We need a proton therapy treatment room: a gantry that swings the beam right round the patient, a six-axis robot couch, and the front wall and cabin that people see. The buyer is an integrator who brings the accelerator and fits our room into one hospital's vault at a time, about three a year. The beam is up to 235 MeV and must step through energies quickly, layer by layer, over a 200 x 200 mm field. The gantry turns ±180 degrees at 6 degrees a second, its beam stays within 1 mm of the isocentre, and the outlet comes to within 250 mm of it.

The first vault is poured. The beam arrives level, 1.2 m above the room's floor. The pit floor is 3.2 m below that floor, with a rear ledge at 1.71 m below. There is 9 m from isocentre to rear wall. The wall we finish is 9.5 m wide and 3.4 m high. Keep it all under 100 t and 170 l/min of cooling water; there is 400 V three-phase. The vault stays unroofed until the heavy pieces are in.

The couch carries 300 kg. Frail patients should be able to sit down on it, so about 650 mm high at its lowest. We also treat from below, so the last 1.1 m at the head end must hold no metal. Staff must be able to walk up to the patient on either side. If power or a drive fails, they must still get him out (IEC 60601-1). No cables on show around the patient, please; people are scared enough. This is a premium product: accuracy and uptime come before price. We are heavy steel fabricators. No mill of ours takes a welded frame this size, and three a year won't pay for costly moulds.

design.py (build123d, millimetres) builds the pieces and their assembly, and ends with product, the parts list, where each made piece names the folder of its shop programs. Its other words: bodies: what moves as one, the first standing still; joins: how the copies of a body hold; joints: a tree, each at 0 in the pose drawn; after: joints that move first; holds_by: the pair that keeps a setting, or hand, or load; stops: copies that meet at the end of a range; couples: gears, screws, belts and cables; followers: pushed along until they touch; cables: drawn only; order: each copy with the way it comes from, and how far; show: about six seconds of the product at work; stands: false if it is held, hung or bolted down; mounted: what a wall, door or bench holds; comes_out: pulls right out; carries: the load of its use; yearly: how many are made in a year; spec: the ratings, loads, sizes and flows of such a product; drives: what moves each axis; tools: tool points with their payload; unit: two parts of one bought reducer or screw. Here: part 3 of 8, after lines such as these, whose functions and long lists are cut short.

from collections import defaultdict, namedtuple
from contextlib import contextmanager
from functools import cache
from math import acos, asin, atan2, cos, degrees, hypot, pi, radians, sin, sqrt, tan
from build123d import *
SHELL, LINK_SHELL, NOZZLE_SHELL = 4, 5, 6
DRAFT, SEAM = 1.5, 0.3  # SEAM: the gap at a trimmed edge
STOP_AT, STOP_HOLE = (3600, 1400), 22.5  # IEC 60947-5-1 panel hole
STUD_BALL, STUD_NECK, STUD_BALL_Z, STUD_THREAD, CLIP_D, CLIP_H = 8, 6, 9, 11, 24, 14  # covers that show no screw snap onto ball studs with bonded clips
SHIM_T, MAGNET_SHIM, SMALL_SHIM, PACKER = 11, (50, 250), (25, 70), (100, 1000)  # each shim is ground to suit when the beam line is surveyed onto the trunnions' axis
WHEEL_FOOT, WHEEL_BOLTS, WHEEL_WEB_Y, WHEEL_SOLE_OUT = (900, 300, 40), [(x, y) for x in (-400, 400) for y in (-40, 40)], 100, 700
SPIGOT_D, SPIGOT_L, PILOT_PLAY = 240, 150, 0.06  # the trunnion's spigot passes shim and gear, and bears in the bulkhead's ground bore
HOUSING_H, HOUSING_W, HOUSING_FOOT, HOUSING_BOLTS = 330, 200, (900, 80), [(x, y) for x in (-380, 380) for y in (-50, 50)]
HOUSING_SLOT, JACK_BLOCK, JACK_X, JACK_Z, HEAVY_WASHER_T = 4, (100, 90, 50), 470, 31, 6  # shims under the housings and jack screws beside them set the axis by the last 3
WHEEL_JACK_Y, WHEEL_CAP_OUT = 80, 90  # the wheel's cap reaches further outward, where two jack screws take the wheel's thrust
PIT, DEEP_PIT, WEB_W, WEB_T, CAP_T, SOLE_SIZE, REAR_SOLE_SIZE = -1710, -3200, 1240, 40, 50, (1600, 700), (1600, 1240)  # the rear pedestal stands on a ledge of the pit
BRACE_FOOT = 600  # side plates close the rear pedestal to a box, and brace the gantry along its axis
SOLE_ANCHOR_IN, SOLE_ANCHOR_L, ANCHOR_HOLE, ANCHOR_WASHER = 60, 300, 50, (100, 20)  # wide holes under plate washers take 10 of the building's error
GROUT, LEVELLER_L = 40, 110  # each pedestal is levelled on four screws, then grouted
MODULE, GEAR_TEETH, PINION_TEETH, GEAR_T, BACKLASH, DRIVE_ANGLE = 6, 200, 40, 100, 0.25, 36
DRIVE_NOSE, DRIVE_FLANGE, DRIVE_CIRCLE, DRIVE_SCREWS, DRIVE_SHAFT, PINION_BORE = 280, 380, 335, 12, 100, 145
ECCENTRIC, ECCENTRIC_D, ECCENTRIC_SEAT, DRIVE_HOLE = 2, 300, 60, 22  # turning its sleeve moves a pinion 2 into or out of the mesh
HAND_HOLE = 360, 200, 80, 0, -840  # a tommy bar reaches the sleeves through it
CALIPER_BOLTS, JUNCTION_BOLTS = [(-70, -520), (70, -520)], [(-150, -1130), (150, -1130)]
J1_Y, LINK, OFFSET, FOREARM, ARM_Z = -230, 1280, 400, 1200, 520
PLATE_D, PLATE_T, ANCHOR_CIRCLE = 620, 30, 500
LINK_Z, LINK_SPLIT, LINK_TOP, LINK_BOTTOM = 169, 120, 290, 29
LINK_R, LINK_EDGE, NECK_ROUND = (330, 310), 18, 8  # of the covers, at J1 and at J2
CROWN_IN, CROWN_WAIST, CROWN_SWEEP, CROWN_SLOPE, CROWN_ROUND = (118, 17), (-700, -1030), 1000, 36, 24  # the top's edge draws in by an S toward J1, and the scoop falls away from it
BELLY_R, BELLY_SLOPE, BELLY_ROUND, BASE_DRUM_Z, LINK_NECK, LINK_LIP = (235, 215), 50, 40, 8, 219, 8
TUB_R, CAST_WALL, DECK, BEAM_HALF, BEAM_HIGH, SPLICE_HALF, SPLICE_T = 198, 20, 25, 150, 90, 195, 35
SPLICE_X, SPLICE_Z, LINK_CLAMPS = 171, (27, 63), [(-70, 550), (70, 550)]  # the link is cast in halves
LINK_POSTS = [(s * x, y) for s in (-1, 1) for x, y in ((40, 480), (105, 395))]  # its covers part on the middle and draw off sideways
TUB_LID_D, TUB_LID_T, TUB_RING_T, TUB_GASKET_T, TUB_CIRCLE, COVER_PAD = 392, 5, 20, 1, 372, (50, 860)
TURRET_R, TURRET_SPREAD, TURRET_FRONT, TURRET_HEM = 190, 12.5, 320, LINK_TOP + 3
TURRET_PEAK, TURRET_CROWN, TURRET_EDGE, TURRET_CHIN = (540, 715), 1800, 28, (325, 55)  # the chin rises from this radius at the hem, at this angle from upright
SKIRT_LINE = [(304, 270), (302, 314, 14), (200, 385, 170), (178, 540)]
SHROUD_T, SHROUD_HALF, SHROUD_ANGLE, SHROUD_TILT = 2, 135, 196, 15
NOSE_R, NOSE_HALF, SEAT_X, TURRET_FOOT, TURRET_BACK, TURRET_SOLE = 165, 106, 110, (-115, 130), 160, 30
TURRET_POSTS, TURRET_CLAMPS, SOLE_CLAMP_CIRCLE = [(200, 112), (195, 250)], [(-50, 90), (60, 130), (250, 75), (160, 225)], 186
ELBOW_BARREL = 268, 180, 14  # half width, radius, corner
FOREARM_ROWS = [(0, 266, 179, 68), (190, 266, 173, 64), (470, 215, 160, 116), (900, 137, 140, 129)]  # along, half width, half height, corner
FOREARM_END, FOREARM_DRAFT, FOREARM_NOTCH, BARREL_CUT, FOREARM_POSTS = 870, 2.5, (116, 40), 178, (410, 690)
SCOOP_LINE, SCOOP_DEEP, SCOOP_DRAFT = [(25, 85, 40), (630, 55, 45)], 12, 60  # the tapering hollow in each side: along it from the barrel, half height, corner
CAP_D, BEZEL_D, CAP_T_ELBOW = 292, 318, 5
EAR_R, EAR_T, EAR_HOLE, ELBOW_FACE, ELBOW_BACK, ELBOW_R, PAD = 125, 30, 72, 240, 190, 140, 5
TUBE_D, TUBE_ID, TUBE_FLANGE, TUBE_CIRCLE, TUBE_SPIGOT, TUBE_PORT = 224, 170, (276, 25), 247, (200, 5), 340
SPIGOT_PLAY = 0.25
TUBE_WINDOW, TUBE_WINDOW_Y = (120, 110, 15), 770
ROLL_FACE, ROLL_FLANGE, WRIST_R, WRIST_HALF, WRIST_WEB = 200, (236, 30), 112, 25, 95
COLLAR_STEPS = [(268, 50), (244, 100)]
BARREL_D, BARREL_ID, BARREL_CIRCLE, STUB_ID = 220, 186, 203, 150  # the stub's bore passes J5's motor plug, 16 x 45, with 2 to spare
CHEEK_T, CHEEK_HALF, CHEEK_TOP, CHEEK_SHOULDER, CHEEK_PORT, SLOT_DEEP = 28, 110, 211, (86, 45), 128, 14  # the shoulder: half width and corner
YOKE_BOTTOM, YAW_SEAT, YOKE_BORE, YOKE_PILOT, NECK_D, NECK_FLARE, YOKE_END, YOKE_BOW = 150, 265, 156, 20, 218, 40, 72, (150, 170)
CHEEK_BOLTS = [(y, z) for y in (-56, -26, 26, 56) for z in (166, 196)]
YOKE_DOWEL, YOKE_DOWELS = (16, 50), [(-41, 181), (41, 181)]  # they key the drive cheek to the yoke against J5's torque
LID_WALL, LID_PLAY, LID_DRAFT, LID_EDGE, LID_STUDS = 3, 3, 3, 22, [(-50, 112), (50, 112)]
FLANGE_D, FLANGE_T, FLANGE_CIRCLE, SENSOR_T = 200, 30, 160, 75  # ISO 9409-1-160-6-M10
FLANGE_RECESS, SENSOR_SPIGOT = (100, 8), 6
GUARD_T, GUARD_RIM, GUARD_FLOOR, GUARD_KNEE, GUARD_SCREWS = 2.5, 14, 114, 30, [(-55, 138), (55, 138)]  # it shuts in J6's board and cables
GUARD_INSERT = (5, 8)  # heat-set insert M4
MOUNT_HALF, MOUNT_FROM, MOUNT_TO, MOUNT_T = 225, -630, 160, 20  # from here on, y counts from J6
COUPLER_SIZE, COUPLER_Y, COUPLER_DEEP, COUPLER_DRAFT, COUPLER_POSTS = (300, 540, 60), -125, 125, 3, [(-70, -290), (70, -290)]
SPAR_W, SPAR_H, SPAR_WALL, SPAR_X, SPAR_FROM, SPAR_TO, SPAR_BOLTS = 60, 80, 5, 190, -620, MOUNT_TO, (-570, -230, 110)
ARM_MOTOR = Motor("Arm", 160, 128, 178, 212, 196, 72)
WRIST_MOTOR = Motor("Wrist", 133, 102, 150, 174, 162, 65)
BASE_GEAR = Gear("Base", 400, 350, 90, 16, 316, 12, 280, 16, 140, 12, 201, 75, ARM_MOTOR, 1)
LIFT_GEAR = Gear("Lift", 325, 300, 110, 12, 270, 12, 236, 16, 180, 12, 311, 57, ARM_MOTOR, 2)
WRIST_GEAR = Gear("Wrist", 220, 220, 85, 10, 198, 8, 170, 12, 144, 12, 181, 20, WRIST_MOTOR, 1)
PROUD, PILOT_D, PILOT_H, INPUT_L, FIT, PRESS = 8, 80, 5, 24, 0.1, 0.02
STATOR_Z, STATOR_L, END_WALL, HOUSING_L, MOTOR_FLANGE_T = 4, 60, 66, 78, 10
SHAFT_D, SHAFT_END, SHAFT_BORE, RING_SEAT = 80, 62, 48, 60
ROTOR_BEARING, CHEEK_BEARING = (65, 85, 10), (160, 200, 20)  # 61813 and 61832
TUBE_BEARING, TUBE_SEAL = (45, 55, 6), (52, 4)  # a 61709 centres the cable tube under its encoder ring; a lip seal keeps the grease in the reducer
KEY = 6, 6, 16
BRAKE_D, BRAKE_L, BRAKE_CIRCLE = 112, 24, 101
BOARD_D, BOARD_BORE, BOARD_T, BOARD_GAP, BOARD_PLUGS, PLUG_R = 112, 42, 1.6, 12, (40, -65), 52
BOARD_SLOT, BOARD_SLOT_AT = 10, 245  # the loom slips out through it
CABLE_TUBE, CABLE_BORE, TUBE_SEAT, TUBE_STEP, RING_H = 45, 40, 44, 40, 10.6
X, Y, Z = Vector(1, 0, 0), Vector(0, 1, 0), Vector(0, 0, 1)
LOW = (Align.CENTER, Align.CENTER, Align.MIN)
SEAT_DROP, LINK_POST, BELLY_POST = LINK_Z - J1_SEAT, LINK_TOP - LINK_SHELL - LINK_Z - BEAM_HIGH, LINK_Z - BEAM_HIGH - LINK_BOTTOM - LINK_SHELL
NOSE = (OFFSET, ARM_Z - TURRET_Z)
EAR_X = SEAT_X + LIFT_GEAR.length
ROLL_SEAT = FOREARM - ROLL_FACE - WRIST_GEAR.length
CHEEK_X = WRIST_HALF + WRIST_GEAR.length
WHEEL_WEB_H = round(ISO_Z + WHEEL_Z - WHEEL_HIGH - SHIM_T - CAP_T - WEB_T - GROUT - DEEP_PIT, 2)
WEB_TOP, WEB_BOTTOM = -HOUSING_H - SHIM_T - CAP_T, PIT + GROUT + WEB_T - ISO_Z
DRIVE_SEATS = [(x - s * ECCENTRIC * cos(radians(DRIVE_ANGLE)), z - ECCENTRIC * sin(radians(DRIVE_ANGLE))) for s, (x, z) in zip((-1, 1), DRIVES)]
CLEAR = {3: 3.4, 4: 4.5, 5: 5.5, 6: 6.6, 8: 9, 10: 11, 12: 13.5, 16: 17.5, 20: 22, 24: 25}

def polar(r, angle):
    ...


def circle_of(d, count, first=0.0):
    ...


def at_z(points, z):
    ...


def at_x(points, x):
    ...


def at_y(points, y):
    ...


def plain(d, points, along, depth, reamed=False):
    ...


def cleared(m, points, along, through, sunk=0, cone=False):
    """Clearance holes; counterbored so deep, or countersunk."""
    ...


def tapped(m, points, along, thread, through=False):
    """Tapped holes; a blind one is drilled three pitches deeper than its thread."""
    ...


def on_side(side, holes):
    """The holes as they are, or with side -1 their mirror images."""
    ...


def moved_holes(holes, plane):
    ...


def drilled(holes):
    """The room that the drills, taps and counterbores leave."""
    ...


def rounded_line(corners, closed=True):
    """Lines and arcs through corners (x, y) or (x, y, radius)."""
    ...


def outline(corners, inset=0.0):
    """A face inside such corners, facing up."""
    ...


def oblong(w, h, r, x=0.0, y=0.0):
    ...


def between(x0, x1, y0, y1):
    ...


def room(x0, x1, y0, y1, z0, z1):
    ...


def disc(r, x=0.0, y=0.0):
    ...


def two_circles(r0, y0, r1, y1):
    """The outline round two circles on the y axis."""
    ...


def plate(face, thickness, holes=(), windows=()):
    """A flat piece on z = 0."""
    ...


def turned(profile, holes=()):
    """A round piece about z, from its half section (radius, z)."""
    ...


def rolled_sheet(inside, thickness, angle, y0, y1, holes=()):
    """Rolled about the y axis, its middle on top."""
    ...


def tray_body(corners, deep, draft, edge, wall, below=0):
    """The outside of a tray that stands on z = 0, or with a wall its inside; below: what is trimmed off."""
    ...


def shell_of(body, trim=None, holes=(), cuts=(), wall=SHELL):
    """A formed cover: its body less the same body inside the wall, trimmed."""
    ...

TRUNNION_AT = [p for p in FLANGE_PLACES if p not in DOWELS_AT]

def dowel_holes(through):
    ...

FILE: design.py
def gear_outline(teeth):
    """Involute teeth of 20 degrees, the first on +x."""
    pitch = MODULE * teeth / 2
    base, root, tip = pitch * cos(radians(20)), pitch - 1.25 * MODULE + 0.1, pitch + MODULE
    involute = lambda r: degrees(tan(acos(base / r)) - acos(base / r))
    half = lambda r: 90 / teeth - degrees(BACKLASH / 2 / pitch) + involute(pitch) - involute(max(r, base))
    radii, edges = [max(base, root) + (tip - max(base, root)) * (k / 4) ** 1.5 for k in range(5)], []
    for k in range(teeth):
        mid = 360 * k / teeth
        for s in (-1, 1):
            edges.append(Edge.make_spline([Vector(polar(r, mid + s * half(r))) for r in radii]))
            edges += [Edge.make_line(polar(root, mid + s * half(root)), polar(base, mid + s * half(base)))] if root < base else []
        edges.append(Edge.make_three_point_arc(*(polar(tip, mid + s * half(tip)) for s in (-1, 0, 1))))
        edges.append(Edge.make_three_point_arc(*(polar(root, mid + a) for a in (half(root), 180 / teeth, 360 / teeth - half(root)))))
    face = Face(Wire(edges))
    return face if face.normal_at().Z > 0 else -face


GEAR_HOLES = cleared(24, at_z(TRUNNION_AT, GEAR_T), -Z, GEAR_T) + dowel_holes(GEAR_T)
GEAR_WINDOWS = [(90, *p) for p in circle_of(800, 6)]


def make_bull_gear():
    return plate(gear_outline(GEAR_TEETH), GEAR_T, GEAR_HOLES, [disc(SPIGOT_D / 2)] + [disc(*w) for w in GEAR_WINDOWS])


def make_pinion():
    return plate(gear_outline(PINION_TEETH), GEAR_T, windows=[disc(PINION_BORE / 2)])


DRIVE_BOLTS = [(x + a, y + b) for x, y in DRIVE_SEATS for a, b in circle_of(DRIVE_CIRCLE, DRIVE_SCREWS)]
DRIVE_WEB_HOLES = tapped(16, at_z(DRIVE_BOLTS + CALIPER_BOLTS, WEB_T), -Z, WEB_T, True) + tapped(10, at_z(JUNCTION_BOLTS, WEB_T), -Z, WEB_T, True)


def pedestal_web(bore, holes=()):
    windows = [disc(bore / 2, *p) for p in DRIVE_SEATS] + [outline(oblong(700, 1150, 250, 0, -2000)), outline(oblong(*HAND_HOLE))]
    return plate(between(-WEB_W / 2, WEB_W / 2, WEB_BOTTOM, WEB_TOP), WEB_T, holes, windows)


def make_pedestal_web():
    return pedestal_web(DRIVE_NOSE + 2 * ECCENTRIC + 6)


def make_drive_web(bore=ECCENTRIC_D):  # its ground bores take the eccentric sleeves
    return pedestal_web(bore, DRIVE_WEB_HOLES)


ECCENTRIC_L, ECCENTRIC_BORE = HOUSING_W - WEB_T - 0.5, DRIVE_NOSE + PILOT_PLAY  # it is shut in between the gearmotor's flange and the front web
TOMMY_HOLES = [h for out in at_z(circle_of(2, 12), 0) for h in plain(10, [out * (ECCENTRIC_D / 2 - 0.5) + Z * (ECCENTRIC_SEAT + ECCENTRIC_L) / 2], -out, 9)]


def eccentric_profile(bore):
    seat, relief = (ECCENTRIC_D - PILOT_PLAY) / 2, DRIVE_NOSE / 2 + ECCENTRIC + 1
    return [(bore / 2, 0), (seat - 0.5, 0), (seat, 0.5), (seat, ECCENTRIC_SEAT), (seat - 0.5, ECCENTRIC_SEAT + 2), (seat - 0.5, ECCENTRIC_L), (relief, ECCENTRIC_L), (relief, ECCENTRIC_SEAT), (bore / 2, ECCENTRIC_SEAT)]


def eccentric_bore():
    return [(ECCENTRIC_BORE / 2, ECCENTRIC_SEAT), (ECCENTRIC_BORE / 2, 1), (ECCENTRIC_BORE / 2 + 1, 0)]


def make_eccentric_sleeve():
    with BuildPart() as part:
        add(turned(eccentric_profile(DRIVE_NOSE - 10), TOMMY_HOLES))
        with Locations((ECCENTRIC, 0)):
            add(turned([(0, 0), (0, ECCENTRIC_SEAT), *eccentric_bore()]), mode=Mode.SUBTRACT)
    return part.part


def make_pedestal_brace():
    return plate(outline([(-BRACE_FOOT, WEB_BOTTOM), (BRACE_FOOT, WEB_BOTTOM), (HOUSING_W / 2, WEB_TOP), (-HOUSING_W / 2, WEB_TOP)]), WEB_T)


def make_wheel_web():
    """It leans along the wheel's load; x counts from the middle of its sole."""
    foot, head = SOLE_SIZE[0] / 2 - 130, WHEEL_FOOT[0] / 2
    return plate(outline([(-foot, 0), (foot, 0), (head - WHEEL_SOLE_OUT, WHEEL_WEB_H), (-head - WHEEL_SOLE_OUT, WHEEL_WEB_H)]), WEB_T)


def make_pedestal_side():
    return plate(between(WEB_T / 2 - WHEEL_WEB_Y, WHEEL_WEB_Y - WEB_T / 2, 0, WHEEL_WEB_H), WEB_T)


WHEEL_CAP_HOLES = tapped(20, at_z(WHEEL_BOLTS, CAP_T), -Z, CAP_T, True)


def make_wheel_cap():
    return plate(outline(oblong(WHEEL_FOOT[0] + WHEEL_CAP_OUT, WHEEL_FOOT[1], 10, WHEEL_CAP_OUT / 2)), CAP_T, WHEEL_CAP_HOLES)


def make_wheel_shim():
    return plate(outline(oblong(*WHEEL_FOOT[:2], 10)), SHIM_T, windows=[disc(CLEAR[20] / 2, *p) for p in WHEEL_BOLTS])


CAP_HOLES = tapped(20, at_z(HOUSING_BOLTS, CAP_T), -Z, CAP_T, True)
JACK_HOLES = tapped(20, [(0, JACK_Z, JACK_BLOCK[2])], -Z, JACK_BLOCK[2], True)
SOLE_ANCHORS, SOLE_LEVELLERS = ({size: [(i * (size[0] / 2 - SOLE_ANCHOR_IN), j * (size[1] / 2 - SOLE_ANCHOR_IN)) for i in across for j in along if j or (i and size == REAR_SOLE_SIZE)] for size in (SOLE_SIZE, REAR_SOLE_SIZE)}
                                for across, along in (((-1, 0, 1), (-1, 0, 1)), ((-1, 1), (-0.6, 0.6))))
SOLE_HOLES, REAR_SOLE_HOLES = (tapped(24, at_z(points, WEB_T), -Z, WEB_T, True) for points in SOLE_LEVELLERS.values())


def make_pedestal_cap():
    return plate(outline(oblong(WEB_W + 2 * WEB_T, HOUSING_W, 10)), CAP_T, CAP_HOLES)


def make_jack_block():
    return plate(between(-JACK_BLOCK[0] / 2, JACK_BLOCK[0] / 2, 0, JACK_BLOCK[1]), JACK_BLOCK[2], JACK_HOLES)


def make_housing_shim():
    return plate(outline(oblong(HOUSING_FOOT[0], HOUSING_W, 10)), SHIM_T, windows=[disc(CLEAR[20] / 2, *p) for p in HOUSING_BOLTS])


def sole_plate(size, holes):
    return plate(outline(oblong(*size, 40)), WEB_T, holes, [disc(ANCHOR_HOLE / 2, *p) for p in SOLE_ANCHORS[size]])


def make_pedestal_sole():
    return sole_plate(SOLE_SIZE, SOLE_HOLES)


def make_rear_sole():
    return sole_plate(REAR_SOLE_SIZE, REAR_SOLE_HOLES)


ANCHOR_WASHER_HOLES = cleared(24, [(0, 0, ANCHOR_WASHER[1])], -Z, ANCHOR_WASHER[1])

def make_anchor_washer():
    return plate(disc(ANCHOR_WASHER[0] / 2), ANCHOR_WASHER[1], ANCHOR_WASHER_HOLES)


def grout_bed(size):
    return plate(outline(oblong(*size, 40)), GROUT, windows=[disc(CLEAR[24] / 2, *p) for p in SOLE_ANCHORS[size] + SOLE_LEVELLERS[size]])


# ================================================================ Couch robot: joint units
def case_bolts(gear):
    return circle_of(gear.circle, gear.bolts, 180 / gear.bolts)


def output_bolts(gear):
    return circle_of(gear.out_circle, gear.out_bolts)


SIDE_BOLTS = [p for p in output_bolts(WRIST_GEAR) if abs(p[0]) > 1]  # ten of twelve: a web or a cable takes the place of two


def motor_bolts(motor):
    return circle_of(motor.circle, 4, 45)


def brakes_end(gear):
    return HOUSING_L + gear.brakes * BRAKE_L


BRAKE_SCREWS, BOARD_SCREWS = circle_of(BRAKE_CIRCLE, 3, 30), circle_of(BRAKE_CIRCLE, 3, 90)


def motor_housing_profile(motor):
    bore, seat, flange, outside = motor.stator / 2 + 0.03, (ROTOR_BEARING[1] - PRESS) / 2, motor.flange / 2, motor.housing / 2
    shoulder, lip = STATOR_Z + STATOR_L, END_WALL + ROTOR_BEARING[2]
    return [(bore + 0.5, 0), (flange, 0), (flange, MOTOR_FLANGE_T - 1), (flange - 1, MOTOR_FLANGE_T), (outside, MOTOR_FLANGE_T), (outside, HOUSING_L - 1), (outside - 1, HOUSING_L), (seat - 3, HOUSING_L), (seat - 3, lip), (seat, lip),
            (seat, END_WALL + 0.5), (seat + 0.5, END_WALL), (bore - 3, END_WALL), (bore - 3, shoulder), (bore, shoulder), (bore, 0.5)]


def motor_housing_holes(motor):
    wall = HOUSING_L - END_WALL
    return cleared(5, at_z(motor_bolts(motor), MOTOR_FLANGE_T), -Z, MOTOR_FLANGE_T) + tapped(4, at_z(BRAKE_SCREWS, HOUSING_L), -Z, wall, True) + tapped(10, [(motor.socket, 0, HOUSING_L)], -Z, wall - 3)


def make_arm_motor_housing():
    return turned(motor_housing_profile(ARM_MOTOR), motor_housing_holes(ARM_MOTOR))


def make_wrist_motor_housing():
    return turned(motor_housing_profile(WRIST_MOTOR), motor_housing_holes(WRIST_MOTOR))


def shaft_profile(gear):
    end, body, seat, top, tip = SHAFT_END / 2 - 0.01, SHAFT_D / 2 - 0.03, (ROTOR_BEARING[0] + PRESS) / 2, brakes_end(gear), RING_SEAT / 2 - 0.02
    bearing, floor, seal, lip = (TUBE_BEARING[1] - PRESS) / 2, top + 6 - TUBE_BEARING[2], TUBE_SEAL[0] / 2, 2 - INPUT_L + TUBE_SEAL[1]
    bore = [(bearing + 0.3, top + 6), (bearing, top + 5.7), (bearing, floor), (bearing - 1.5, floor), (bearing - 1.5, floor - 1), (SHAFT_BORE / 2, floor - 1), (SHAFT_BORE / 2, lip), (seal, lip), (seal, 2.5 - INPUT_L)]
    return [(seal + 0.5, 2 - INPUT_L), (end - 0.5, 2 - INPUT_L), (end, 2.5 - INPUT_L), (end, 0), (body, 0), (body, END_WALL - 5), (body - 1, END_WALL - 4), (seat + 3, END_WALL - 4), (seat + 3, END_WALL), (seat, END_WALL), (seat, HOUSING_L - 1.5),
            (seat - 0.5, HOUSING_L - 1), (end, HOUSING_L - 1), (end, top - 0.5), (end - 0.5, top), (tip, top), (tip, top + 5.5), (tip - 0.5, top + 6), *bore]


def key_places(gear):
    return [-INPUT_L / 2 + 1] + [HOUSING_L + BRAKE_L * (k + 0.5) for k in range(gear.brakes)]


KEY_FLOOR = SHAFT_END / 2 - 3.5  # DIN 6885


def rotor_shaft(gear):
    with BuildPart() as part:
        add(turned(shaft_profile(gear)))
        with BuildSketch(Plane.YZ.offset(KEY_FLOOR)):
            with Locations([(0, z) for z in key_places(gear)]):
                SlotOverall(KEY[2], KEY[0], rotation=90)
        extrude(amount=KEY[1], mode=Mode.SUBTRACT)
    return part.part


def make_rotor_shaft():
    return rotor_shaft(BASE_GEAR)


def make_lift_rotor_shaft():
    return rotor_shaft(LIFT_GEAR)


def tube_profile(gear):
    """Its front slips into the reducer and runs in the seal; its rear is tight in the bearing."""
    front, rear, end = (CABLE_TUBE - 2 * PRESS) / 2, (CABLE_TUBE + PRESS) / 2, brakes_end(gear) + RING_H
    return [(CABLE_BORE / 2, -TUBE_SEAT), (front - 0.5, -TUBE_SEAT), (front, 0.5 - TUBE_SEAT), (front, TUBE_STEP), (rear, TUBE_STEP + 1), (rear, end - 0.8), (rear - 0.5, end), (CABLE_BORE / 2, end)]


def cable_tube(gear):
    return turned(tube_profile(gear))


def make_cable_tube():
    return cable_tube(BASE_GEAR)


def make_lift_cable_tube():
    return cable_tube(LIFT_GEAR)


def make_encoder_board():
    slot = between(0, BOARD_D, -BOARD_SLOT / 2, BOARD_SLOT / 2).rotate(Axis.Z, BOARD_SLOT_AT)
    return plate(disc(BOARD_D / 2), BOARD_T, windows=[disc(BOARD_BORE / 2), slot] + [disc(1.6, *p) for p in BOARD_SCREWS])


# ---------------------------------------------------------------- Base and first link
ANCHORS = circle_of(ANCHOR_CIRCLE, 8, 22.5)
FLOOR_PLATE_HOLES = cleared(16, at_z(output_bolts(BASE_GEAR), 0), Z, PLATE_T, cone=True) + cleared(20, at_z(ANCHORS, PLATE_T), -Z, PLATE_T)


def make_floor_plate(bore=PILOT_D + FIT):
    return plate(disc(PLATE_D / 2), PLATE_T, FLOOR_PLATE_HOLES, [disc(bore / 2)])


def drafted(face, half, plane=Plane.XY):
    """A casting's body, drafted both ways from its parting."""
    with BuildPart() as part:
        extrude(plane * face, amount=half, taper=DRAFT)
        mirror(about=plane)
    return part.part


SPLICE_Y = LINK / 2
SPLICE_SEAT, SEAT_FROM = SPLICE_Y - SPLICE_T + 3, SPLICE_X - 12
LINK_FLOOR = DECK - SEAT_DROP
SPLICE_BOLTS = [(s * SPLICE_X, z) for s in (-1, 1) for z in SPLICE_Z]
LINK_HOLES = (cleared(16, at_z(case_bolts(BASE_GEAR), LINK_FLOOR), -Z, DECK + 4, 1) + cleared(16, at_y(SPLICE_BOLTS, SPLICE_SEAT), Y, SPLICE_T) + tapped(16, at_y([(x, -z) for x, z in SPLICE_BOLTS], SPLICE_Y), -Y, SPLICE_T, True)
              + plain(10, at_y([(-SPLICE_X, 0), (SPLICE_X, 0)], SPLICE_Y), -Y, 20, reamed=True))
LINK_POST_HOLES = [h for s in (1, -1) for h in tapped(6, at_z(LINK_POSTS, s * BEAM_HIGH), Z * -s, CAST_WALL, True) + plain(9, at_z(LINK_CLAMPS, s * BEAM_HIGH), Z * -s, CAST_WALL + 1)]


TUB_SCREWS = circle_of(TUB_CIRCLE, 6)
TUB_HOLES = tapped(6, at_z(TUB_SCREWS, BEAM_HIGH), -Z, 18)


def link_outside(stock=0):
    """Half of the first link: a tub over the reducer, a box beam and the splice flange."""
    ramp = [(-300, PAD - SEAT_DROP), (TUB_R + 37, PAD - SEAT_DROP, 60), (TUB_R + 122, -BEAM_HIGH - 0.5), (TUB_R + 122, -200), (-300, -200)]
    with BuildSketch() as plan:
        Circle(TUB_R)
        add(between(-BEAM_HALF, BEAM_HALF, 0, SPLICE_Y - 1))
        add(between(-SPLICE_HALF, SPLICE_HALF, SPLICE_Y - SPLICE_T, SPLICE_Y + 3 + stock))
        fillet([v for v in plan.vertices() if 50 < v.Y < TUB_R], 60)
        fillet([v for v in plan.vertices() if abs(v.X) < BEAM_HALF + 1 and abs(v.Y - SPLICE_Y + SPLICE_T) < 1], 6)
    with BuildPart() as part:
        add(drafted(plan.face(), BEAM_HIGH))
        extrude(Plane.YZ * outline(ramp), amount=300, both=True, mode=Mode.SUBTRACT)
        with Locations((0, 0, -SEAT_DROP - stock)):
            Cone(BASE_GEAR.seat / 2 + 3 - stock, BASE_GEAR.seat / 2 + 3 + 2 * PAD, 2 * PAD + stock, align=LOW)
    return part.part


def link_core(past=1):
    inner = BEAM_HIGH - CAST_WALL
    side = [(0, LINK_FLOOR), (TUB_R + 45, LINK_FLOOR, 80), (TUB_R + 130, -inner, 40), (SPLICE_Y + past + 3, -inner), (SPLICE_Y + past + 3, inner), (0, inner)]
    with BuildPart() as part:
        extrude(Plane.YZ * outline(side), amount=BEAM_HALF - CAST_WALL, both=True)
        fillet([e for e in part.edges() if abs(e.center().X) > 100 and 1 < e.center().Y < SPLICE_Y], 8)
        add(turned([(0, LINK_FLOOR), (TUB_R - CAST_WALL, LINK_FLOOR, 4), (TUB_R - CAST_WALL - 2, BEAM_HIGH + past), (0, BEAM_HIGH + past)]))
    return part.part


def make_link_half():
    with BuildPart() as part:
        add(link_outside())
        add(link_core(), mode=Mode.SUBTRACT)
        add(room(-300, 300, SPLICE_Y, SPLICE_Y + 20, -200, 200), mode=Mode.SUBTRACT)
        extrude([outline(oblong(80, 24, 10, s * (SEAT_FROM + 30), SPLICE_SEAT - 12)) for s in (1, -1)], amount=BEAM_HIGH, both=True, mode=Mode.SUBTRACT)
        with Locations((0, 0, LINK_FLOOR)):
            Cylinder((ARM_MOTOR.flange + FIT) / 2, 4 * DECK, mode=Mode.SUBTRACT)
        add(drilled(LINK_HOLES + LINK_POST_HOLES + TUB_HOLES), mode=Mode.SUBTRACT)
    return part.part


TUB_LID_HOLES, TUB_RING_HOLES = cleared(6, at_z(TUB_SCREWS, TUB_LID_T), -Z, TUB_LID_T, cone=True), cleared(6, at_z(TUB_SCREWS, TUB_RING_T), -Z, TUB_RING_T)


def make_tub_ring():
    return plate(disc(TUB_LID_D / 2), TUB_RING_T, TUB_RING_HOLES, [disc(TUB_R - CAST_WALL - 2)])


def make_tub_gasket():
    return plate(disc(TUB_LID_D / 2), TUB_GASKET_T, windows=[disc(TUB_R - CAST_WALL - 2)] + [disc(CLEAR[6] / 2, *p) for p in TUB_SCREWS])


def make_tub_lid():
    return plate(disc(TUB_LID_D / 2), TUB_LID_T, TUB_LID_HOLES)


def link_band(high, wall, below):
    """The link's upright side."""
    band = [r + below * tan(radians(DRAFT)) - wall for r in LINK_R]
    return Solid.extrude_taper(two_circles(band[0], 0, band[1], -LINK).moved(Pos(0, 0, -below)), Z * (below + high), DRAFT)


def crown_plan(by):
    """The link's flat top, so much larger."""
    (near, far), (y0, y1), lean = (LINK_R[0] - inset + by for inset in CROWN_IN), CROWN_WAIST, asin((LINK_R[0] - LINK_R[1]) / LINK)
    shift = by * tan(atan2(far - near, y0 - y1) / 2)
    line = rounded_line([(near, 0), (near, y0 + shift, CROWN_SWEEP - by), (far, y1 + shift, CROWN_SWEEP + by), (far, -LINK * cos(lean))], closed=False)
    side = [edge.rotate(Axis.Z, -degrees(lean)) for edge in line]
    ends = [Edge.make_three_point_arc(p, (0, y + s * hypot(p.X, p.Y - y)), (-p.X, p.Y)) for p, y, s in ((side[0] @ 0, 0, 1), (side[-1] @ 1, -LINK, -1))]
    face = Face(Wire(ends + side + [edge.mirror(Plane.YZ) for edge in side]))
    return face if face.normal_at().Z > 0 else -face


@cache
def link_upper_body(wall, below=50):
    """On its rim: the upright side, the scoop that cuts across it, and the neck round J2."""
    high, slope = LINK_TOP - LINK_SPLIT, radians(CROWN_SLOPE)
    with BuildPart() as part:
        extrude(crown_plan((high + below) * tan(slope) - wall / cos(slope)).moved(Pos(0, 0, -below)), amount=below + high - wall, taper=CROWN_SLOPE)
        fillet(part.edges().group_by(Axis.Z)[-1], CROWN_ROUND - wall)
        add(link_band(high + 1, wall, below), mode=Mode.INTERSECT)
        fillet([e for e in part.edges(Select.NEW) if e.center().Z > 1 - below], LINK_EDGE - wall)
        with Locations((0, -LINK, high - 20)):
            Cone(LINK_NECK - wall + 2, LINK_NECK - wall - 5, 70, align=LOW)
        fillet(part.edges(Select.NEW), NECK_ROUND + wall)
    return part.part


@cache
def link_lower_body(wall, below=50):
    """On its rim: the chamfered belly, and the round drum that reaches down over the floor plate."""
    high, slope, drum = LINK_SPLIT - LINK_BOTTOM, radians(BELLY_SLOPE), LINK_R[0] + 1 - wall
    belly = [r + (high + below) * tan(slope) - wall / cos(slope) for r in BELLY_R]
    with BuildPart() as part:
        extrude(two_circles(belly[0], 0, belly[1], -LINK).moved(Pos(0, 0, -below)), amount=below + high - wall, taper=BELLY_SLOPE)
        fillet(part.edges().group_by(Axis.Z)[-1], BELLY_ROUND - wall)
        add(link_band(high + 1, wall, below), mode=Mode.INTERSECT)
        fillet([e for e in part.edges(Select.NEW) if e.center().Z > 1 - below], LINK_EDGE - wall)
        with Locations(Location((0, 0, -below), -90)):
            Cone(drum + below * tan(radians(DRAFT)), drum - 3 * below * tan(radians(DRAFT)), 4 * below, align=LOW)
    return part.part


LINK_COVER_SCREWS = [(x, y) for x, along in LINK_POSTS for y in (-along, along - LINK) if x > 0]
LINK_UPPER_HOLES = cleared(6, at_z(LINK_COVER_SCREWS, LINK_TOP - LINK_SPLIT), -Z, LINK_SHELL)
LINK_LOWER_HOLES = cleared(6, at_z(LINK_COVER_SCREWS, LINK_SPLIT - LINK_BOTTOM), -Z, LINK_SHELL)


def link_upper_shell(start):
    return shell_of(link_upper_body, room(start, 400, -2000, 400, SEAM, LINK_TOP - LINK_SPLIT + LINK_LIP), LINK_UPPER_HOLES, wall=LINK_SHELL)


def link_lower_shell(start):
    return shell_of(link_lower_body, room(start, 400, -2000, 400, SEAM, LINK_SPLIT - BASE_DRUM_Z), LINK_LOWER_HOLES, wall=LINK_SHELL)


def make_link_upper_cover_right():
    return link_upper_shell(SEAM)


def make_link_upper_cover_left():
    return mirror(make_link_upper_cover_right(), Plane.YZ)


def make_link_lower_cover_left():
    return link_lower_shell(SEAM)


def make_link_lower_cover_right():
    return mirror(make_link_lower_cover_left(), Plane.YZ)


# ---------------------------------------------------------------- Turret: origin on J2's output face
def turret_side(inset=0.0, stock=0):
    def touch(p, side):
        way = Vector(p) - Vector(NOSE)
        return Vector(NOSE) + Vector(polar(NOSE_R, degrees(atan2(way.Y, way.X) + side * acos(NOSE_R / way.length))))
    back, front = TURRET_FOOT
    shoulder, toe = (back, TURRET_BACK), (front, 20)
    top, bottom = touch(shoulder, -1), touch(toe, 1)
    line = rounded_line([tuple(top)[:2], (*shoulder, 40), (back, -3 - stock), (front, -3 - stock), toe, tuple(bottom)[:2]], closed=False)
    wire = Wire([*line, Edge.make_three_point_arc(bottom, (OFFSET + NOSE_R, NOSE[1]), top)])
    face = Face(wire.offset_2d(-inset) if inset else wire)
    return face if face.normal_at().Z > 0 else -face


def turret_outside(stock=0):
    with BuildPart() as part:
        add(drafted(turret_side(stock=stock), NOSE_HALF, Plane.YZ))
        with Locations(Plane((NOSE_HALF - 1, *NOSE), z_dir=X)):
            Cone(LIFT_GEAR.seat / 2 + 8, LIFT_GEAR.seat / 2 + 8 - (SEAT_X - NOSE_HALF + 1 + stock) / 2, SEAT_X - NOSE_HALF + 1 + stock, align=LOW)
    return part.part


def turret_core(past=1):
    inner = NOSE_HALF - CAST_WALL
    with BuildPart() as part:
        extrude(Plane.YZ * (turret_side(CAST_WALL + 2) & between(-200, 700, TURRET_SOLE, 500)), amount=inner, both=True)
        neck = drafted(between(-inner - 5, inner + 5, TURRET_SOLE + 20, TURRET_BACK + 110 + past), inner - 0.5, Plane.YZ)
        add(neck.fillet(25, [e for e in neck.edges() if abs(e.center().X) > inner - 1 and abs(e.center().Y) > 1]))
        with Locations(Plane((1 - inner, *NOSE), z_dir=-X)):
            Cone(ARM_MOTOR.flange / 2, ARM_MOTOR.flange / 2 - (CAST_WALL + 1 + past) / 20, CAST_WALL + 1 + past, align=LOW)
    return part.part


LIFT_BOLTS = [(OFFSET + y, NOSE[1] + z) for y, z in case_bolts(LIFT_GEAR)]
TURRET_HOLES = cleared(16, at_z(output_bolts(BASE_GEAR), TURRET_SOLE), -Z, TURRET_SOLE + 4, 1) + tapped(12, at_x(LIFT_BOLTS, SEAT_X), -X, SEAT_X - NOSE_HALF + CAST_WALL, True)
TURRET_OUT = Vector(polar(1, -TURRET_SPREAD))
TURRET_CLIPS = [p + TURRET_OUT * (TURRET_R - SHELL - p.dot(TURRET_OUT)) for p in at_x(TURRET_POSTS, NOSE_HALF)]
SHROUD_WAYS = at_y([polar(1, 90 + a) for a in (-30, 30)], 0)
SHROUD_AT = Plane((0, *NOSE), x_dir=(0, *polar(1, SHROUD_TILT + 90)), z_dir=(0, *polar(1, SHROUD_TILT)))
SHROUD_HOLES = [h for out in SHROUD_WAYS for h in cleared(5, [out * (NOSE_R + SHROUD_T)], -out, SHROUD_T)]
SHROUD_SEATS = moved_holes([h for out in SHROUD_WAYS for h in tapped(5, [out * NOSE_R], -out, 12)], SHROUD_AT)
TURRET_POST_HOLES = ([h for s in (1, -1) for h in on_side(s, tapped(6, at_x(TURRET_POSTS, NOSE_HALF), -TURRET_OUT, CAST_WALL + 2, True) + plain(9, at_x(TURRET_CLAMPS, NOSE_HALF), -X, CAST_WALL + 1))]
                     + plain(9, at_z(circle_of(SOLE_CLAMP_CIRCLE, 4, 45), TURRET_SOLE), -Z, TURRET_SOLE + 5) + SHROUD_SEATS)


def make_turret():
    with BuildPart() as part:
        add(turret_outside())
        add(turret_core(), mode=Mode.SUBTRACT)
        add(room(-200, 200, -200, 200, -20, 0), mode=Mode.SUBTRACT)
        Cylinder((PILOT_D + FIT) / 2, 2 * TURRET_SOLE + 2, mode=Mode.SUBTRACT)
        with Locations(Plane((0, *NOSE), z_dir=X)):
            Cylinder((ARM_MOTOR.flange + FIT) / 2, SEAT_X + 1, align=LOW, mode=Mode.SUBTRACT)
        add(drilled(TURRET_HOLES + TURRET_POST_HOLES), mode=Mode.SUBTRACT)
    return part.part


@cache
def turret_cover_body(wall):
    """On J2's axis, z from the floor: a column that widens into the barrel under a crowned top, its chin and its flared skirt."""
    far, low, lean = 2 * OFFSET, SKIRT_LINE[0][1] - 10, radians(TURRET_CHIN[1])
    plan = two_circles(TURRET_R - wall, 0, TURRET_R + far * sin(radians(TURRET_SPREAD)) - wall, far) & between(-far, far, -far, TURRET_FRONT + 120)
    chin = TURRET_CHIN[0] - (TURRET_HEM - low) * tan(lean) - wall / cos(lean)
    with BuildPart() as part:
        extrude(plan.moved(Pos(0, 0, low)), amount=TURRET_PEAK[1], dir=Z)
        with Locations(Location((-TURRET_CROWN * sin(radians(DRAFT)), TURRET_PEAK[0], TURRET_PEAK[1] - TURRET_CROWN), (0, 90, 0))):
            Sphere(TURRET_CROWN - wall, mode=Mode.INTERSECT)
        fillet([e for e in part.faces().filter_by(GeomType.SPHERE).edges() if e.center().Y < TURRET_FRONT + 100], TURRET_EDGE - wall)
        with Locations(Location((0, 0, low), -90)):
            Cone(chin, chin + far * tan(lean), far, align=LOW, mode=Mode.INTERSECT)
        fillet([e for e in part.edges(Select.NEW) if e.center().X > TURRET_R and e.center().Z > low + 1], 12 - wall)
        with BuildSketch(Plane.YZ):
            add(outline([(-50, SKIRT_LINE[0][1]), *SKIRT_LINE, (-50, SKIRT_LINE[-1][1])], wall) & between(0, 400, 0, 600))
        revolve(axis=Axis.Z)
    return part.part


def make_turret_cover_right():
    barrel = Solid.make_cylinder(BARREL_CUT, 400, Plane((0, OFFSET, ARM_Z), z_dir=X))
    return shell_of(turret_cover_body, room(SEAM, 400, -400, TURRET_FRONT, TURRET_HEM, 800), cuts=[barrel])


def make_nose_shroud():
    return rolled_sheet(NOSE_R, SHROUD_T, SHROUD_ANGLE, -SHROUD_HALF, SHROUD_HALF, SHROUD_HOLES)


def make_turret_cover_left():
    return mirror(make_turret_cover_right(), Plane.YZ)


# ---------------------------------------------------------------- Forearm: origin on J3
TUBE_BOLTS = circle_of(TUBE_CIRCLE, 12, 15)
ELBOW_CLAMPS = [(y, s * z) for y, z in ((158, 55), (100, 108)) for s in (-1, 1)]
ELBOW_HOLES = cleared(16, at_x(output_bolts(LIFT_GEAR), EAR_X + EAR_T), -X, EAR_T, cone=True) + tapped(12, at_y(TUBE_BOLTS, ELBOW_FACE), -Y, 24)
ELBOW_CLAMP_HOLES = plain(9, at_x(ELBOW_CLAMPS, EAR_X + EAR_T), -X, EAR_T + 12)


def elbow_outside(stock=0):
    """The ear on J3's output, cranked round the turret's nose to the forearm's flange."""
    inside, outside, front = EAR_X + 2, EAR_X + EAR_T, ELBOW_FACE - PAD
    plan = [(inside, -EAR_R - 9), (outside, -EAR_R - 9), (outside, front, 55), (-ELBOW_R - 9, front), (-ELBOW_R - 9, ELBOW_BACK), (inside, ELBOW_BACK, 22)]
    with BuildPart() as part:
        add(drafted(outline(plan), ELBOW_R + 1))
        with BuildSketch(Plane.YZ):
            add(two_circles(EAR_R, 0, ELBOW_R + 4, ELBOW_FACE).rotate(Axis.Z, -90))
        extrude(amount=300, both=True, mode=Mode.INTERSECT)
        with BuildSketch(Plane.XZ):
            add(two_circles(ELBOW_R, 0, EAR_R + 1, outside).rotate(Axis.Z, -90))
        extrude(amount=300, both=True, mode=Mode.INTERSECT)
        with Locations(Plane((EAR_X - stock, 0, 0), z_dir=X)):
            Cylinder(LIFT_GEAR.out / 2, 12 + stock, align=LOW)
        with Locations(Plane((0, ELBOW_FACE + stock, 0), z_dir=-Y)):
            Cylinder(TUBE_FLANGE[0] / 2 - 1, 15 + stock, align=LOW)
    return part.part


def make_elbow():
    with BuildPart() as part:
        add(elbow_outside())
        with Locations(Plane((EAR_X - 1, 0, 0), z_dir=X)):
            Cylinder((PILOT_D + FIT) / 2, PILOT_H + 3, align=LOW, mode=Mode.SUBTRACT)
            Cylinder(EAR_HOLE / 2, EAR_T + 2, align=LOW, mode=Mode.SUBTRACT)
        with Locations(Plane((0, ELBOW_FACE, 0), z_dir=-Y)):
            Cylinder(TUBE_SPIGOT[0] / 2, TUBE_SPIGOT[1] + 1, align=LOW, mode=Mode.SUBTRACT)
        add(drilled(ELBOW_HOLES + ELBOW_CLAMP_HOLES), mode=Mode.SUBTRACT)
    return part.part


FOREARM_TAPER = atan2(FOREARM_ROWS[1][1] - FOREARM_ROWS[-1][1], FOREARM_ROWS[-1][0] - FOREARM_ROWS[1][0])
FOREARM_OUT = Vector(cos(FOREARM_TAPER), sin(FOREARM_TAPER), 0)
FOREARM_SIDE = Plane((FOREARM_ROWS[1][1], FOREARM_ROWS[1][0], 0), x_dir=Z.cross(FOREARM_OUT), z_dir=-FOREARM_OUT)


@cache
def forearm_cover_body(wall):
    """Half the forearm: the barrel on J3, a loft through ever rounder sections to a circle at the wrist, and the scoop in its side."""
    scoop = tray_body(SCOOP_LINE + [(along, -half, r) for along, half, r in SCOOP_LINE[::-1]], SCOOP_DEEP, SCOOP_DRAFT, 12, -wall, 2)

    def section(y, a, b, r, quarter=False):
        a, b = a - wall, b - wall
        top = [(a, b - a * tan(radians(FOREARM_DRAFT)), r - wall), (0, b)]
        return Plane((0, y, 0), x_dir=X, z_dir=-Y) * outline([*top, (0, 0), (a, 0)] if quarter else [*top, (0, -b), (a, -top[0][1], r - wall)])
    with BuildPart() as part:
        loft([section(*row) for row in FOREARM_ROWS[1:]])
        add(FOREARM_SIDE * scoop, mode=Mode.SUBTRACT)
        fillet(part.edges(Select.NEW), 14 - wall)
        loft([section(*row) for row in FOREARM_ROWS[:2]], ruled=True)
        revolve(section(0, *ELBOW_BARREL, quarter=True), Axis.X)
    return part.part


FOREARM_CLIPS = [FOREARM_SIDE.from_local_coords(((y - FOREARM_ROWS[1][0]) / cos(FOREARM_TAPER), 0, SCOOP_DEEP + SHELL)) for y in FOREARM_POSTS]
FOREARM_REACH = [(p.X - TUBE_D / 2) / FOREARM_OUT.X for p in FOREARM_CLIPS]


def make_forearm_cover():
    notch = room(-1, FOREARM_NOTCH[0], -300, FOREARM_NOTCH[1], -300, 300)
    return shell_of(forearm_cover_body, room(SEAM, 400, -300, FOREARM_END, -300, 300), cuts=[notch])


def make_elbow_cap():
    return plate(disc(CAP_D / 2), CAP_T_ELBOW)


def make_elbow_bezel():
    return plate(disc(BEZEL_D / 2), CAP_T_ELBOW + 1, windows=[disc(CAP_D / 2 + 0.5)])


TUBE_L = ROLL_SEAT - ELBOW_FACE
FOREARM_TUBE_HOLES = (cleared(12, at_z(TUBE_BOLTS, TUBE_FLANGE[1]), -Z, TUBE_FLANGE[1]) + tapped(10, at_z(case_bolts(WRIST_GEAR), TUBE_L), -Z, 24) + plain(25, [(TUBE_D / 2, 0, TUBE_PORT - ELBOW_FACE)], -X, 32)
                      + [h for s in (1, -1) for p, reach in zip(FOREARM_CLIPS, FOREARM_REACH) for h in tapped(6, [(s * TUBE_D / 2, 0, (p - FOREARM_OUT * reach).Y - ELBOW_FACE)], Vector(-s * FOREARM_OUT.X, 0, -FOREARM_OUT.Y), 14)])


def forearm_tube_profile():
    (flange, t), spigot, h, seat = TUBE_FLANGE, TUBE_SPIGOT[0] - SPIGOT_PLAY, TUBE_SPIGOT[1], (WRIST_MOTOR.flange + FIT) / 2
    return [(TUBE_ID / 2, -h), (spigot / 2 - 1, -h), (spigot / 2, 1 - h), (spigot / 2, 0), (flange / 2, 0), (flange / 2, t), (TUBE_D / 2, t), (TUBE_D / 2, TUBE_L), (seat + 1, TUBE_L), (seat, TUBE_L - 1), (seat, TUBE_L - 20), (TUBE_ID / 2, TUBE_L - 24)]


SERVICE_WINDOW = Plane.XZ * outline(oblong(*TUBE_WINDOW, 0, TUBE_WINDOW_Y - ELBOW_FACE))


def make_forearm_tube():
    with BuildPart() as part:
        add(turned(forearm_tube_profile(), FOREARM_TUBE_HOLES))
        extrude(SERVICE_WINDOW, amount=TUBE_D, dir=-Y, mode=Mode.SUBTRACT)
    return part.part


COLLAR_L = sum(length for _, length in COLLAR_STEPS)
COLLAR_SET = [Vector(*polar(COLLAR_STEPS[0][0] / 2, a), 12) for a in (30, 150, 270)]
ROLL_COLLAR_HOLES = [h for p in COLLAR_SET for h in tapped(6, [p], -Vector(p.X, p.Y).normalized(), (COLLAR_STEPS[0][0] - TUBE_D) / 2, True)]


def roll_collar_profile():
    """Its bore steps down from the tube to the reducer."""
    (wide, a), (narrow, _), bore, lip, step = *COLLAR_STEPS, TUBE_D / 2 + 0.1, WRIST_GEAR.d / 2 + 0.5, COLLAR_L - WRIST_GEAR.length + 3
    return [(bore, 0), (wide / 2, 0), (wide / 2, a - 3), (wide / 2 - 3, a), (narrow / 2, a), (narrow / 2, COLLAR_L - 1), (narrow / 2 - 1, COLLAR_L), (lip, COLLAR_L), (lip, step + 2), (bore, step)]


def make_roll_collar():
    return turned(roll_collar_profile(), ROLL_COLLAR_HOLES)


# ---------------------------------------------------------------- Wrist: origin where J4, J5 and J6 meet
BARREL_SCREWS = circle_of(BARREL_CIRCLE, 4, 45)
ROLL_BACK = ROLL_FLANGE[1] - ROLL_FACE
WRIST_HOUSING_HOLES = (cleared(12, at_y(SIDE_BOLTS, ROLL_BACK), -Y, ROLL_FLANGE[1]) + tapped(10, at_x(case_bolts(WRIST_GEAR), WRIST_HALF), -X, 24) + tapped(5, at_x(BARREL_SCREWS, -WRIST_HALF), X, 12)
                       + plain(25, [(0, -ROLL_FACE, 0)], Y, ROLL_FACE - 80) + plain(25, [(-WRIST_HALF, -BARREL_ID / 2 + 4, 0)], X, WRIST_HALF))


def wrist_outside(stock=0):
    """A ring for J5's reducer, on a web and J4's round flange."""
    with BuildSketch() as side:
        Circle(WRIST_R)
        web = [(ROLL_BACK - 10, ROLL_FLANGE[0] / 2 + 3), (ROLL_BACK + 6, ROLL_FLANGE[0] / 2 + 3), (ROLL_BACK + 11, WRIST_WEB, 8), (0, WRIST_WEB)]
        add(outline(web + [(y, -z, *r) for y, z, *r in web[::-1]]))
        fillet([v for v in side.vertices() if -WRIST_R / 1.5 < v.X < 0], 30)
    with BuildPart() as part:
        add(drafted(side.face(), WRIST_HALF + stock, Plane.YZ))
        with Locations(Plane((0, -ROLL_FACE - stock, 0), z_dir=Y)):
            Cylinder(ROLL_FLANGE[0] / 2, 2 * ROLL_FACE, align=LOW, mode=Mode.INTERSECT)
            Cylinder(ROLL_FLANGE[0] / 2, ROLL_FLANGE[1] + 2 * stock, align=LOW)
    return part.part


def make_wrist_housing():
    with BuildPart() as part:
        add(wrist_outside())
        with Locations(Plane.YZ):
            Cylinder((WRIST_MOTOR.flange + FIT) / 2, 4 * WRIST_HALF, mode=Mode.SUBTRACT)
        with Locations(Plane((0, -ROLL_FACE, 0), z_dir=Y)):
            Cylinder((PILOT_D + FIT) / 2, PILOT_H + 1, align=LOW, mode=Mode.SUBTRACT)
        add(drilled(WRIST_HOUSING_HOLES), mode=Mode.SUBTRACT)
    return part.part


BARREL_L = CHEEK_X - WRIST_HALF - 2
BARREL_HOLES = cleared(5, at_z(BARREL_SCREWS, BARREL_L), -Z, BARREL_L, 42)


def barrel_profile():
    seat, end = CHEEK_BEARING[0] / 2 + PRESS, BARREL_L + 4 + CHEEK_BEARING[2]
    return [(BARREL_ID / 2, 0), (BARREL_D / 2, 0), (BARREL_D / 2, BARREL_L - 1), (BARREL_D / 2 - 1, BARREL_L), (seat + 4, BARREL_L), (seat + 4, BARREL_L + 4), (seat, BARREL_L + 4), (seat, end - 1), (seat - 1, end), (STUB_ID / 2, end), (STUB_ID / 2, BARREL_L - 8), (BARREL_ID / 2, BARREL_L - 8)]


def make_wrist_barrel():
    return turned(barrel_profile(), BARREL_HOLES)


def cheek_outline(by=0.0):
    """Round about J5, and narrowing to its shoulders; so much larger."""
    half, corner = CHEEK_SHOULDER
    x, z = polar(CHEEK_HALF, degrees(atan2(CHEEK_TOP, half) - acos(CHEEK_HALF / hypot(half, CHEEK_TOP))))
    line = rounded_line([(x, z), (half, CHEEK_TOP, corner), (-half, CHEEK_TOP, corner), (-x, z)], closed=False)
    wire = Wire([*line, Edge.make_three_point_arc((-x, z), (0, -CHEEK_HALF), (x, z))])
    face = Face(wire.offset_2d(by) if by else wire)
    return face if face.normal_at().Z > 0 else -face


CHEEK_HOLES = cleared(12, at_z(CHEEK_BOLTS, CHEEK_T), -Z, CHEEK_T, 13) + tapped(6, at_z(LID_STUDS, CHEEK_T), -Z, 14) + cleared(4, at_z(GUARD_SCREWS, CHEEK_T), -Z, CHEEK_T, 4.5)
DRIVE_CHEEK_HOLES = CHEEK_HOLES + cleared(12, at_z(SIDE_BOLTS, CHEEK_T), -Z, CHEEK_T, 13)
CHEEK_DOWEL_HOLES = plain(YOKE_DOWEL[0], at_z(YOKE_DOWELS, CHEEK_T), -Z, CHEEK_T + 4, reamed=True)
CHEEK_SLOT, CHEEK_WINDOW = oblong(40, 150, 12, 0, CHEEK_PORT - 58), oblong(40, 34, 12, 0, CHEEK_PORT)


def make_drive_cheek():
    with BuildPart() as part:
        add(plate(cheek_outline(), CHEEK_T, DRIVE_CHEEK_HOLES + CHEEK_DOWEL_HOLES, [disc((PILOT_D + FIT) / 2), outline(CHEEK_WINDOW)]))
        extrude(outline(CHEEK_SLOT).moved(Pos(0, 0, CHEEK_T)), amount=-SLOT_DEEP, mode=Mode.SUBTRACT)
    return part.part


def make_bearing_cheek():
    with BuildPart() as part:
        add(plate(cheek_outline(), CHEEK_T, CHEEK_HOLES, [disc(CHEEK_BEARING[1] / 2 - 5)]))
        Cylinder((CHEEK_BEARING[1] - 2 * PRESS) / 2, CHEEK_BEARING[2] + 2, align=LOW, mode=Mode.SUBTRACT)
    return part.part

def wrist_cover_body(wall):
    """A rounded cap over the whole cheek."""
    with BuildPart() as part:
        extrude(cheek_outline(LID_PLAY + LID_WALL - wall).moved(Pos(0, 0, -CHEEK_T)), amount=CHEEK_T + CLIP_H + LID_WALL - wall, taper=LID_DRAFT)
        fillet(part.edges().group_by(Axis.Z)[-1], LID_EDGE - wall)
    return part.part


def make_wrist_cover():
    return shell_of(wrist_cover_body, room(-400, 400, -400, 400, 1 - CHEEK_T, 100), wall=LID_WALL)


YOKE_LINE = [(s * x, s * y, r) for s in (1, -1) for x, y, r in ((CHEEK_X, -YOKE_END, 6), (CHEEK_X, YOKE_END, 6), (0, *YOKE_BOW))]
WRIST_YOKE_HOLES = tapped(10, at_z(case_bolts(WRIST_GEAR), YAW_SEAT), -Z, 24) + [h for s in (1, -1) for h in tapped(12, at_x(CHEEK_BOLTS, s * CHEEK_X), X * -s, 23)]
WRIST_YOKE_HOLES += plain(YOKE_DOWEL[0], at_x(YOKE_DOWELS, CHEEK_X), -X, YOKE_DOWEL[1] / 2 + 4, reamed=True)
GUARD_HOLES = [h for s in (1, -1) for h in plain(GUARD_INSERT[0], at_x(GUARD_SCREWS[1:], s * CHEEK_X), X * -s, GUARD_RIM + 1)]


def make_wrist_yoke():
    with BuildPart() as part:
        extrude(outline(YOKE_LINE).moved(Pos(0, 0, YOKE_BOTTOM)), amount=YAW_SEAT - YOKE_BOTTOM)
        add(turned([(NECK_D / 2, CHEEK_TOP, NECK_FLARE), (NECK_D, CHEEK_TOP), (NECK_D, YAW_SEAT), (NECK_D / 2, YAW_SEAT)]), mode=Mode.SUBTRACT)
        Cylinder(YOKE_BORE / 2, YAW_SEAT, align=LOW, mode=Mode.SUBTRACT)
        with Locations((0, 0, YAW_SEAT)):
            Cylinder((WRIST_MOTOR.flange + FIT) / 2, 2 * YOKE_PILOT, mode=Mode.SUBTRACT)
        add(drilled(WRIST_YOKE_HOLES), mode=Mode.SUBTRACT)
    return part.part


def make_wrist_guard():
    """Half of the bowl under the yoke, open at its ends for the cables."""
    rim = [(GUARD_KNEE, GUARD_FLOOR, 60), (2 * CHEEK_HALF - GUARD_KNEE, 2 * (YOKE_BOTTOM - GUARD_T) - GUARD_FLOOR)]
    side = rim + [(-y, *rest) for y, *rest in rim[::-1]]

    def bowl(plan, wall):
        with BuildPart() as part:
            extrude(plan, amount=YOKE_BOTTOM)
            extrude(Plane.YZ * outline(side, wall), amount=2 * CHEEK_X, both=True, mode=Mode.INTERSECT)
        return part.part
    with BuildPart() as part:
        add(bowl(outline(YOKE_LINE) & between(-200, 200, SEAM, 200), 0))
        add(bowl(outline([c if c[2] > GUARD_RIM else c[:2] for c in YOKE_LINE], GUARD_RIM) + between(-200, 200, -GUARD_KNEE, GUARD_KNEE), GUARD_T), mode=Mode.SUBTRACT)
        add(drilled(GUARD_HOLES), mode=Mode.SUBTRACT)
    return part.part


# ---------------------------------------------------------------- Couch: origin on J6
FLANGE_BOLTS, SENSOR_BOLTS, FLANGE_DOWEL = circle_of(FLANGE_CIRCLE, 6, 15), circle_of(FLANGE_CIRCLE, 6), polar(FLANGE_CIRCLE / 2, 45)
SENSOR_DOWELS = circle_of(FLANGE_CIRCLE, 2, 30)
TOOL_FLANGE_HOLES = cleared(12, at_z(output_bolts(WRIST_GEAR)[::2], FLANGE_T), -Z, FLANGE_T, cone=True) + tapped(10, at_z(FLANGE_BOLTS, FLANGE_T), -Z, 20) + plain(10, at_z([FLANGE_DOWEL], FLANGE_T), -Z, 16, reamed=True)


def tool_flange_profile():
    bore, r, recess, floor = (PILOT_D + FIT) / 2, FLANGE_D / 2, FLANGE_RECESS[0] / 2, FLANGE_T - FLANGE_RECESS[1]
    return [(bore + 1, 0), (r - 1, 0), (r, 1), (r, FLANGE_T - 1), (r - 1, FLANGE_T), (recess + 1, FLANGE_T), (recess, FLANGE_T - 1), (recess, floor), (bore, floor), (bore, 1)]


def make_tool_flange():
    return turned(tool_flange_profile(), TOOL_FLANGE_HOLES)


TOP_BOLTS = [(s * SPAR_X, y) for s in (-1, 1) for y in SPAR_BOLTS]
MOUNT_HOLES = cleared(10, at_z(SENSOR_BOLTS, MOUNT_T), -Z, MOUNT_T, cone=True) + cleared(10, at_z(TOP_BOLTS, MOUNT_T), -Z, MOUNT_T) + tapped(6, at_z(COUPLER_POSTS, 0), Z, 12) + plain(10, at_z(SENSOR_DOWELS, MOUNT_T), -Z, MOUNT_T + 4, reamed=True)


def make_mounting_plate():
    return plate(outline(oblong(2 * MOUNT_HALF, MOUNT_TO - MOUNT_FROM, 20, 0, (MOUNT_FROM + MOUNT_TO) / 2)), MOUNT_T, MOUNT_HOLES)


@cache
def coupler_body(wall):
    return tray_body(oblong(*COUPLER_SIZE, 0, COUPLER_Y), COUPLER_DEEP, COUPLER_DRAFT, 12, wall)


COUPLER_IN = Vector(cos(radians(COUPLER_DRAFT)), 0, -sin(radians(COUPLER_DRAFT)))
COUPLER_FITTINGS = [Vector(z * tan(radians(COUPLER_DRAFT)) - COUPLER_SIZE[0] / 2, y, z) for y, z in ((-310, 35), (-230, 58))]
COUPLER_HOLES = cleared(6, at_z(COUPLER_POSTS, COUPLER_DEEP), -Z, SHELL) + plain(STOP_HOLE, COUPLER_FITTINGS, COUPLER_IN, SHELL + 1)
COUPLER_NECK = WRIST_GEAR.d / 2 + 4


def make_coupler_cover():
    return shell_of(coupler_body, room(-1000, 1000, -1000, 1000, SEAM, 1000), COUPLER_HOLES, cuts=[Solid.make_cylinder(COUPLER_NECK, 2 * COUPLER_DEEP)])


CARRIER_DEEP = SPAR_H + SHELL - 1
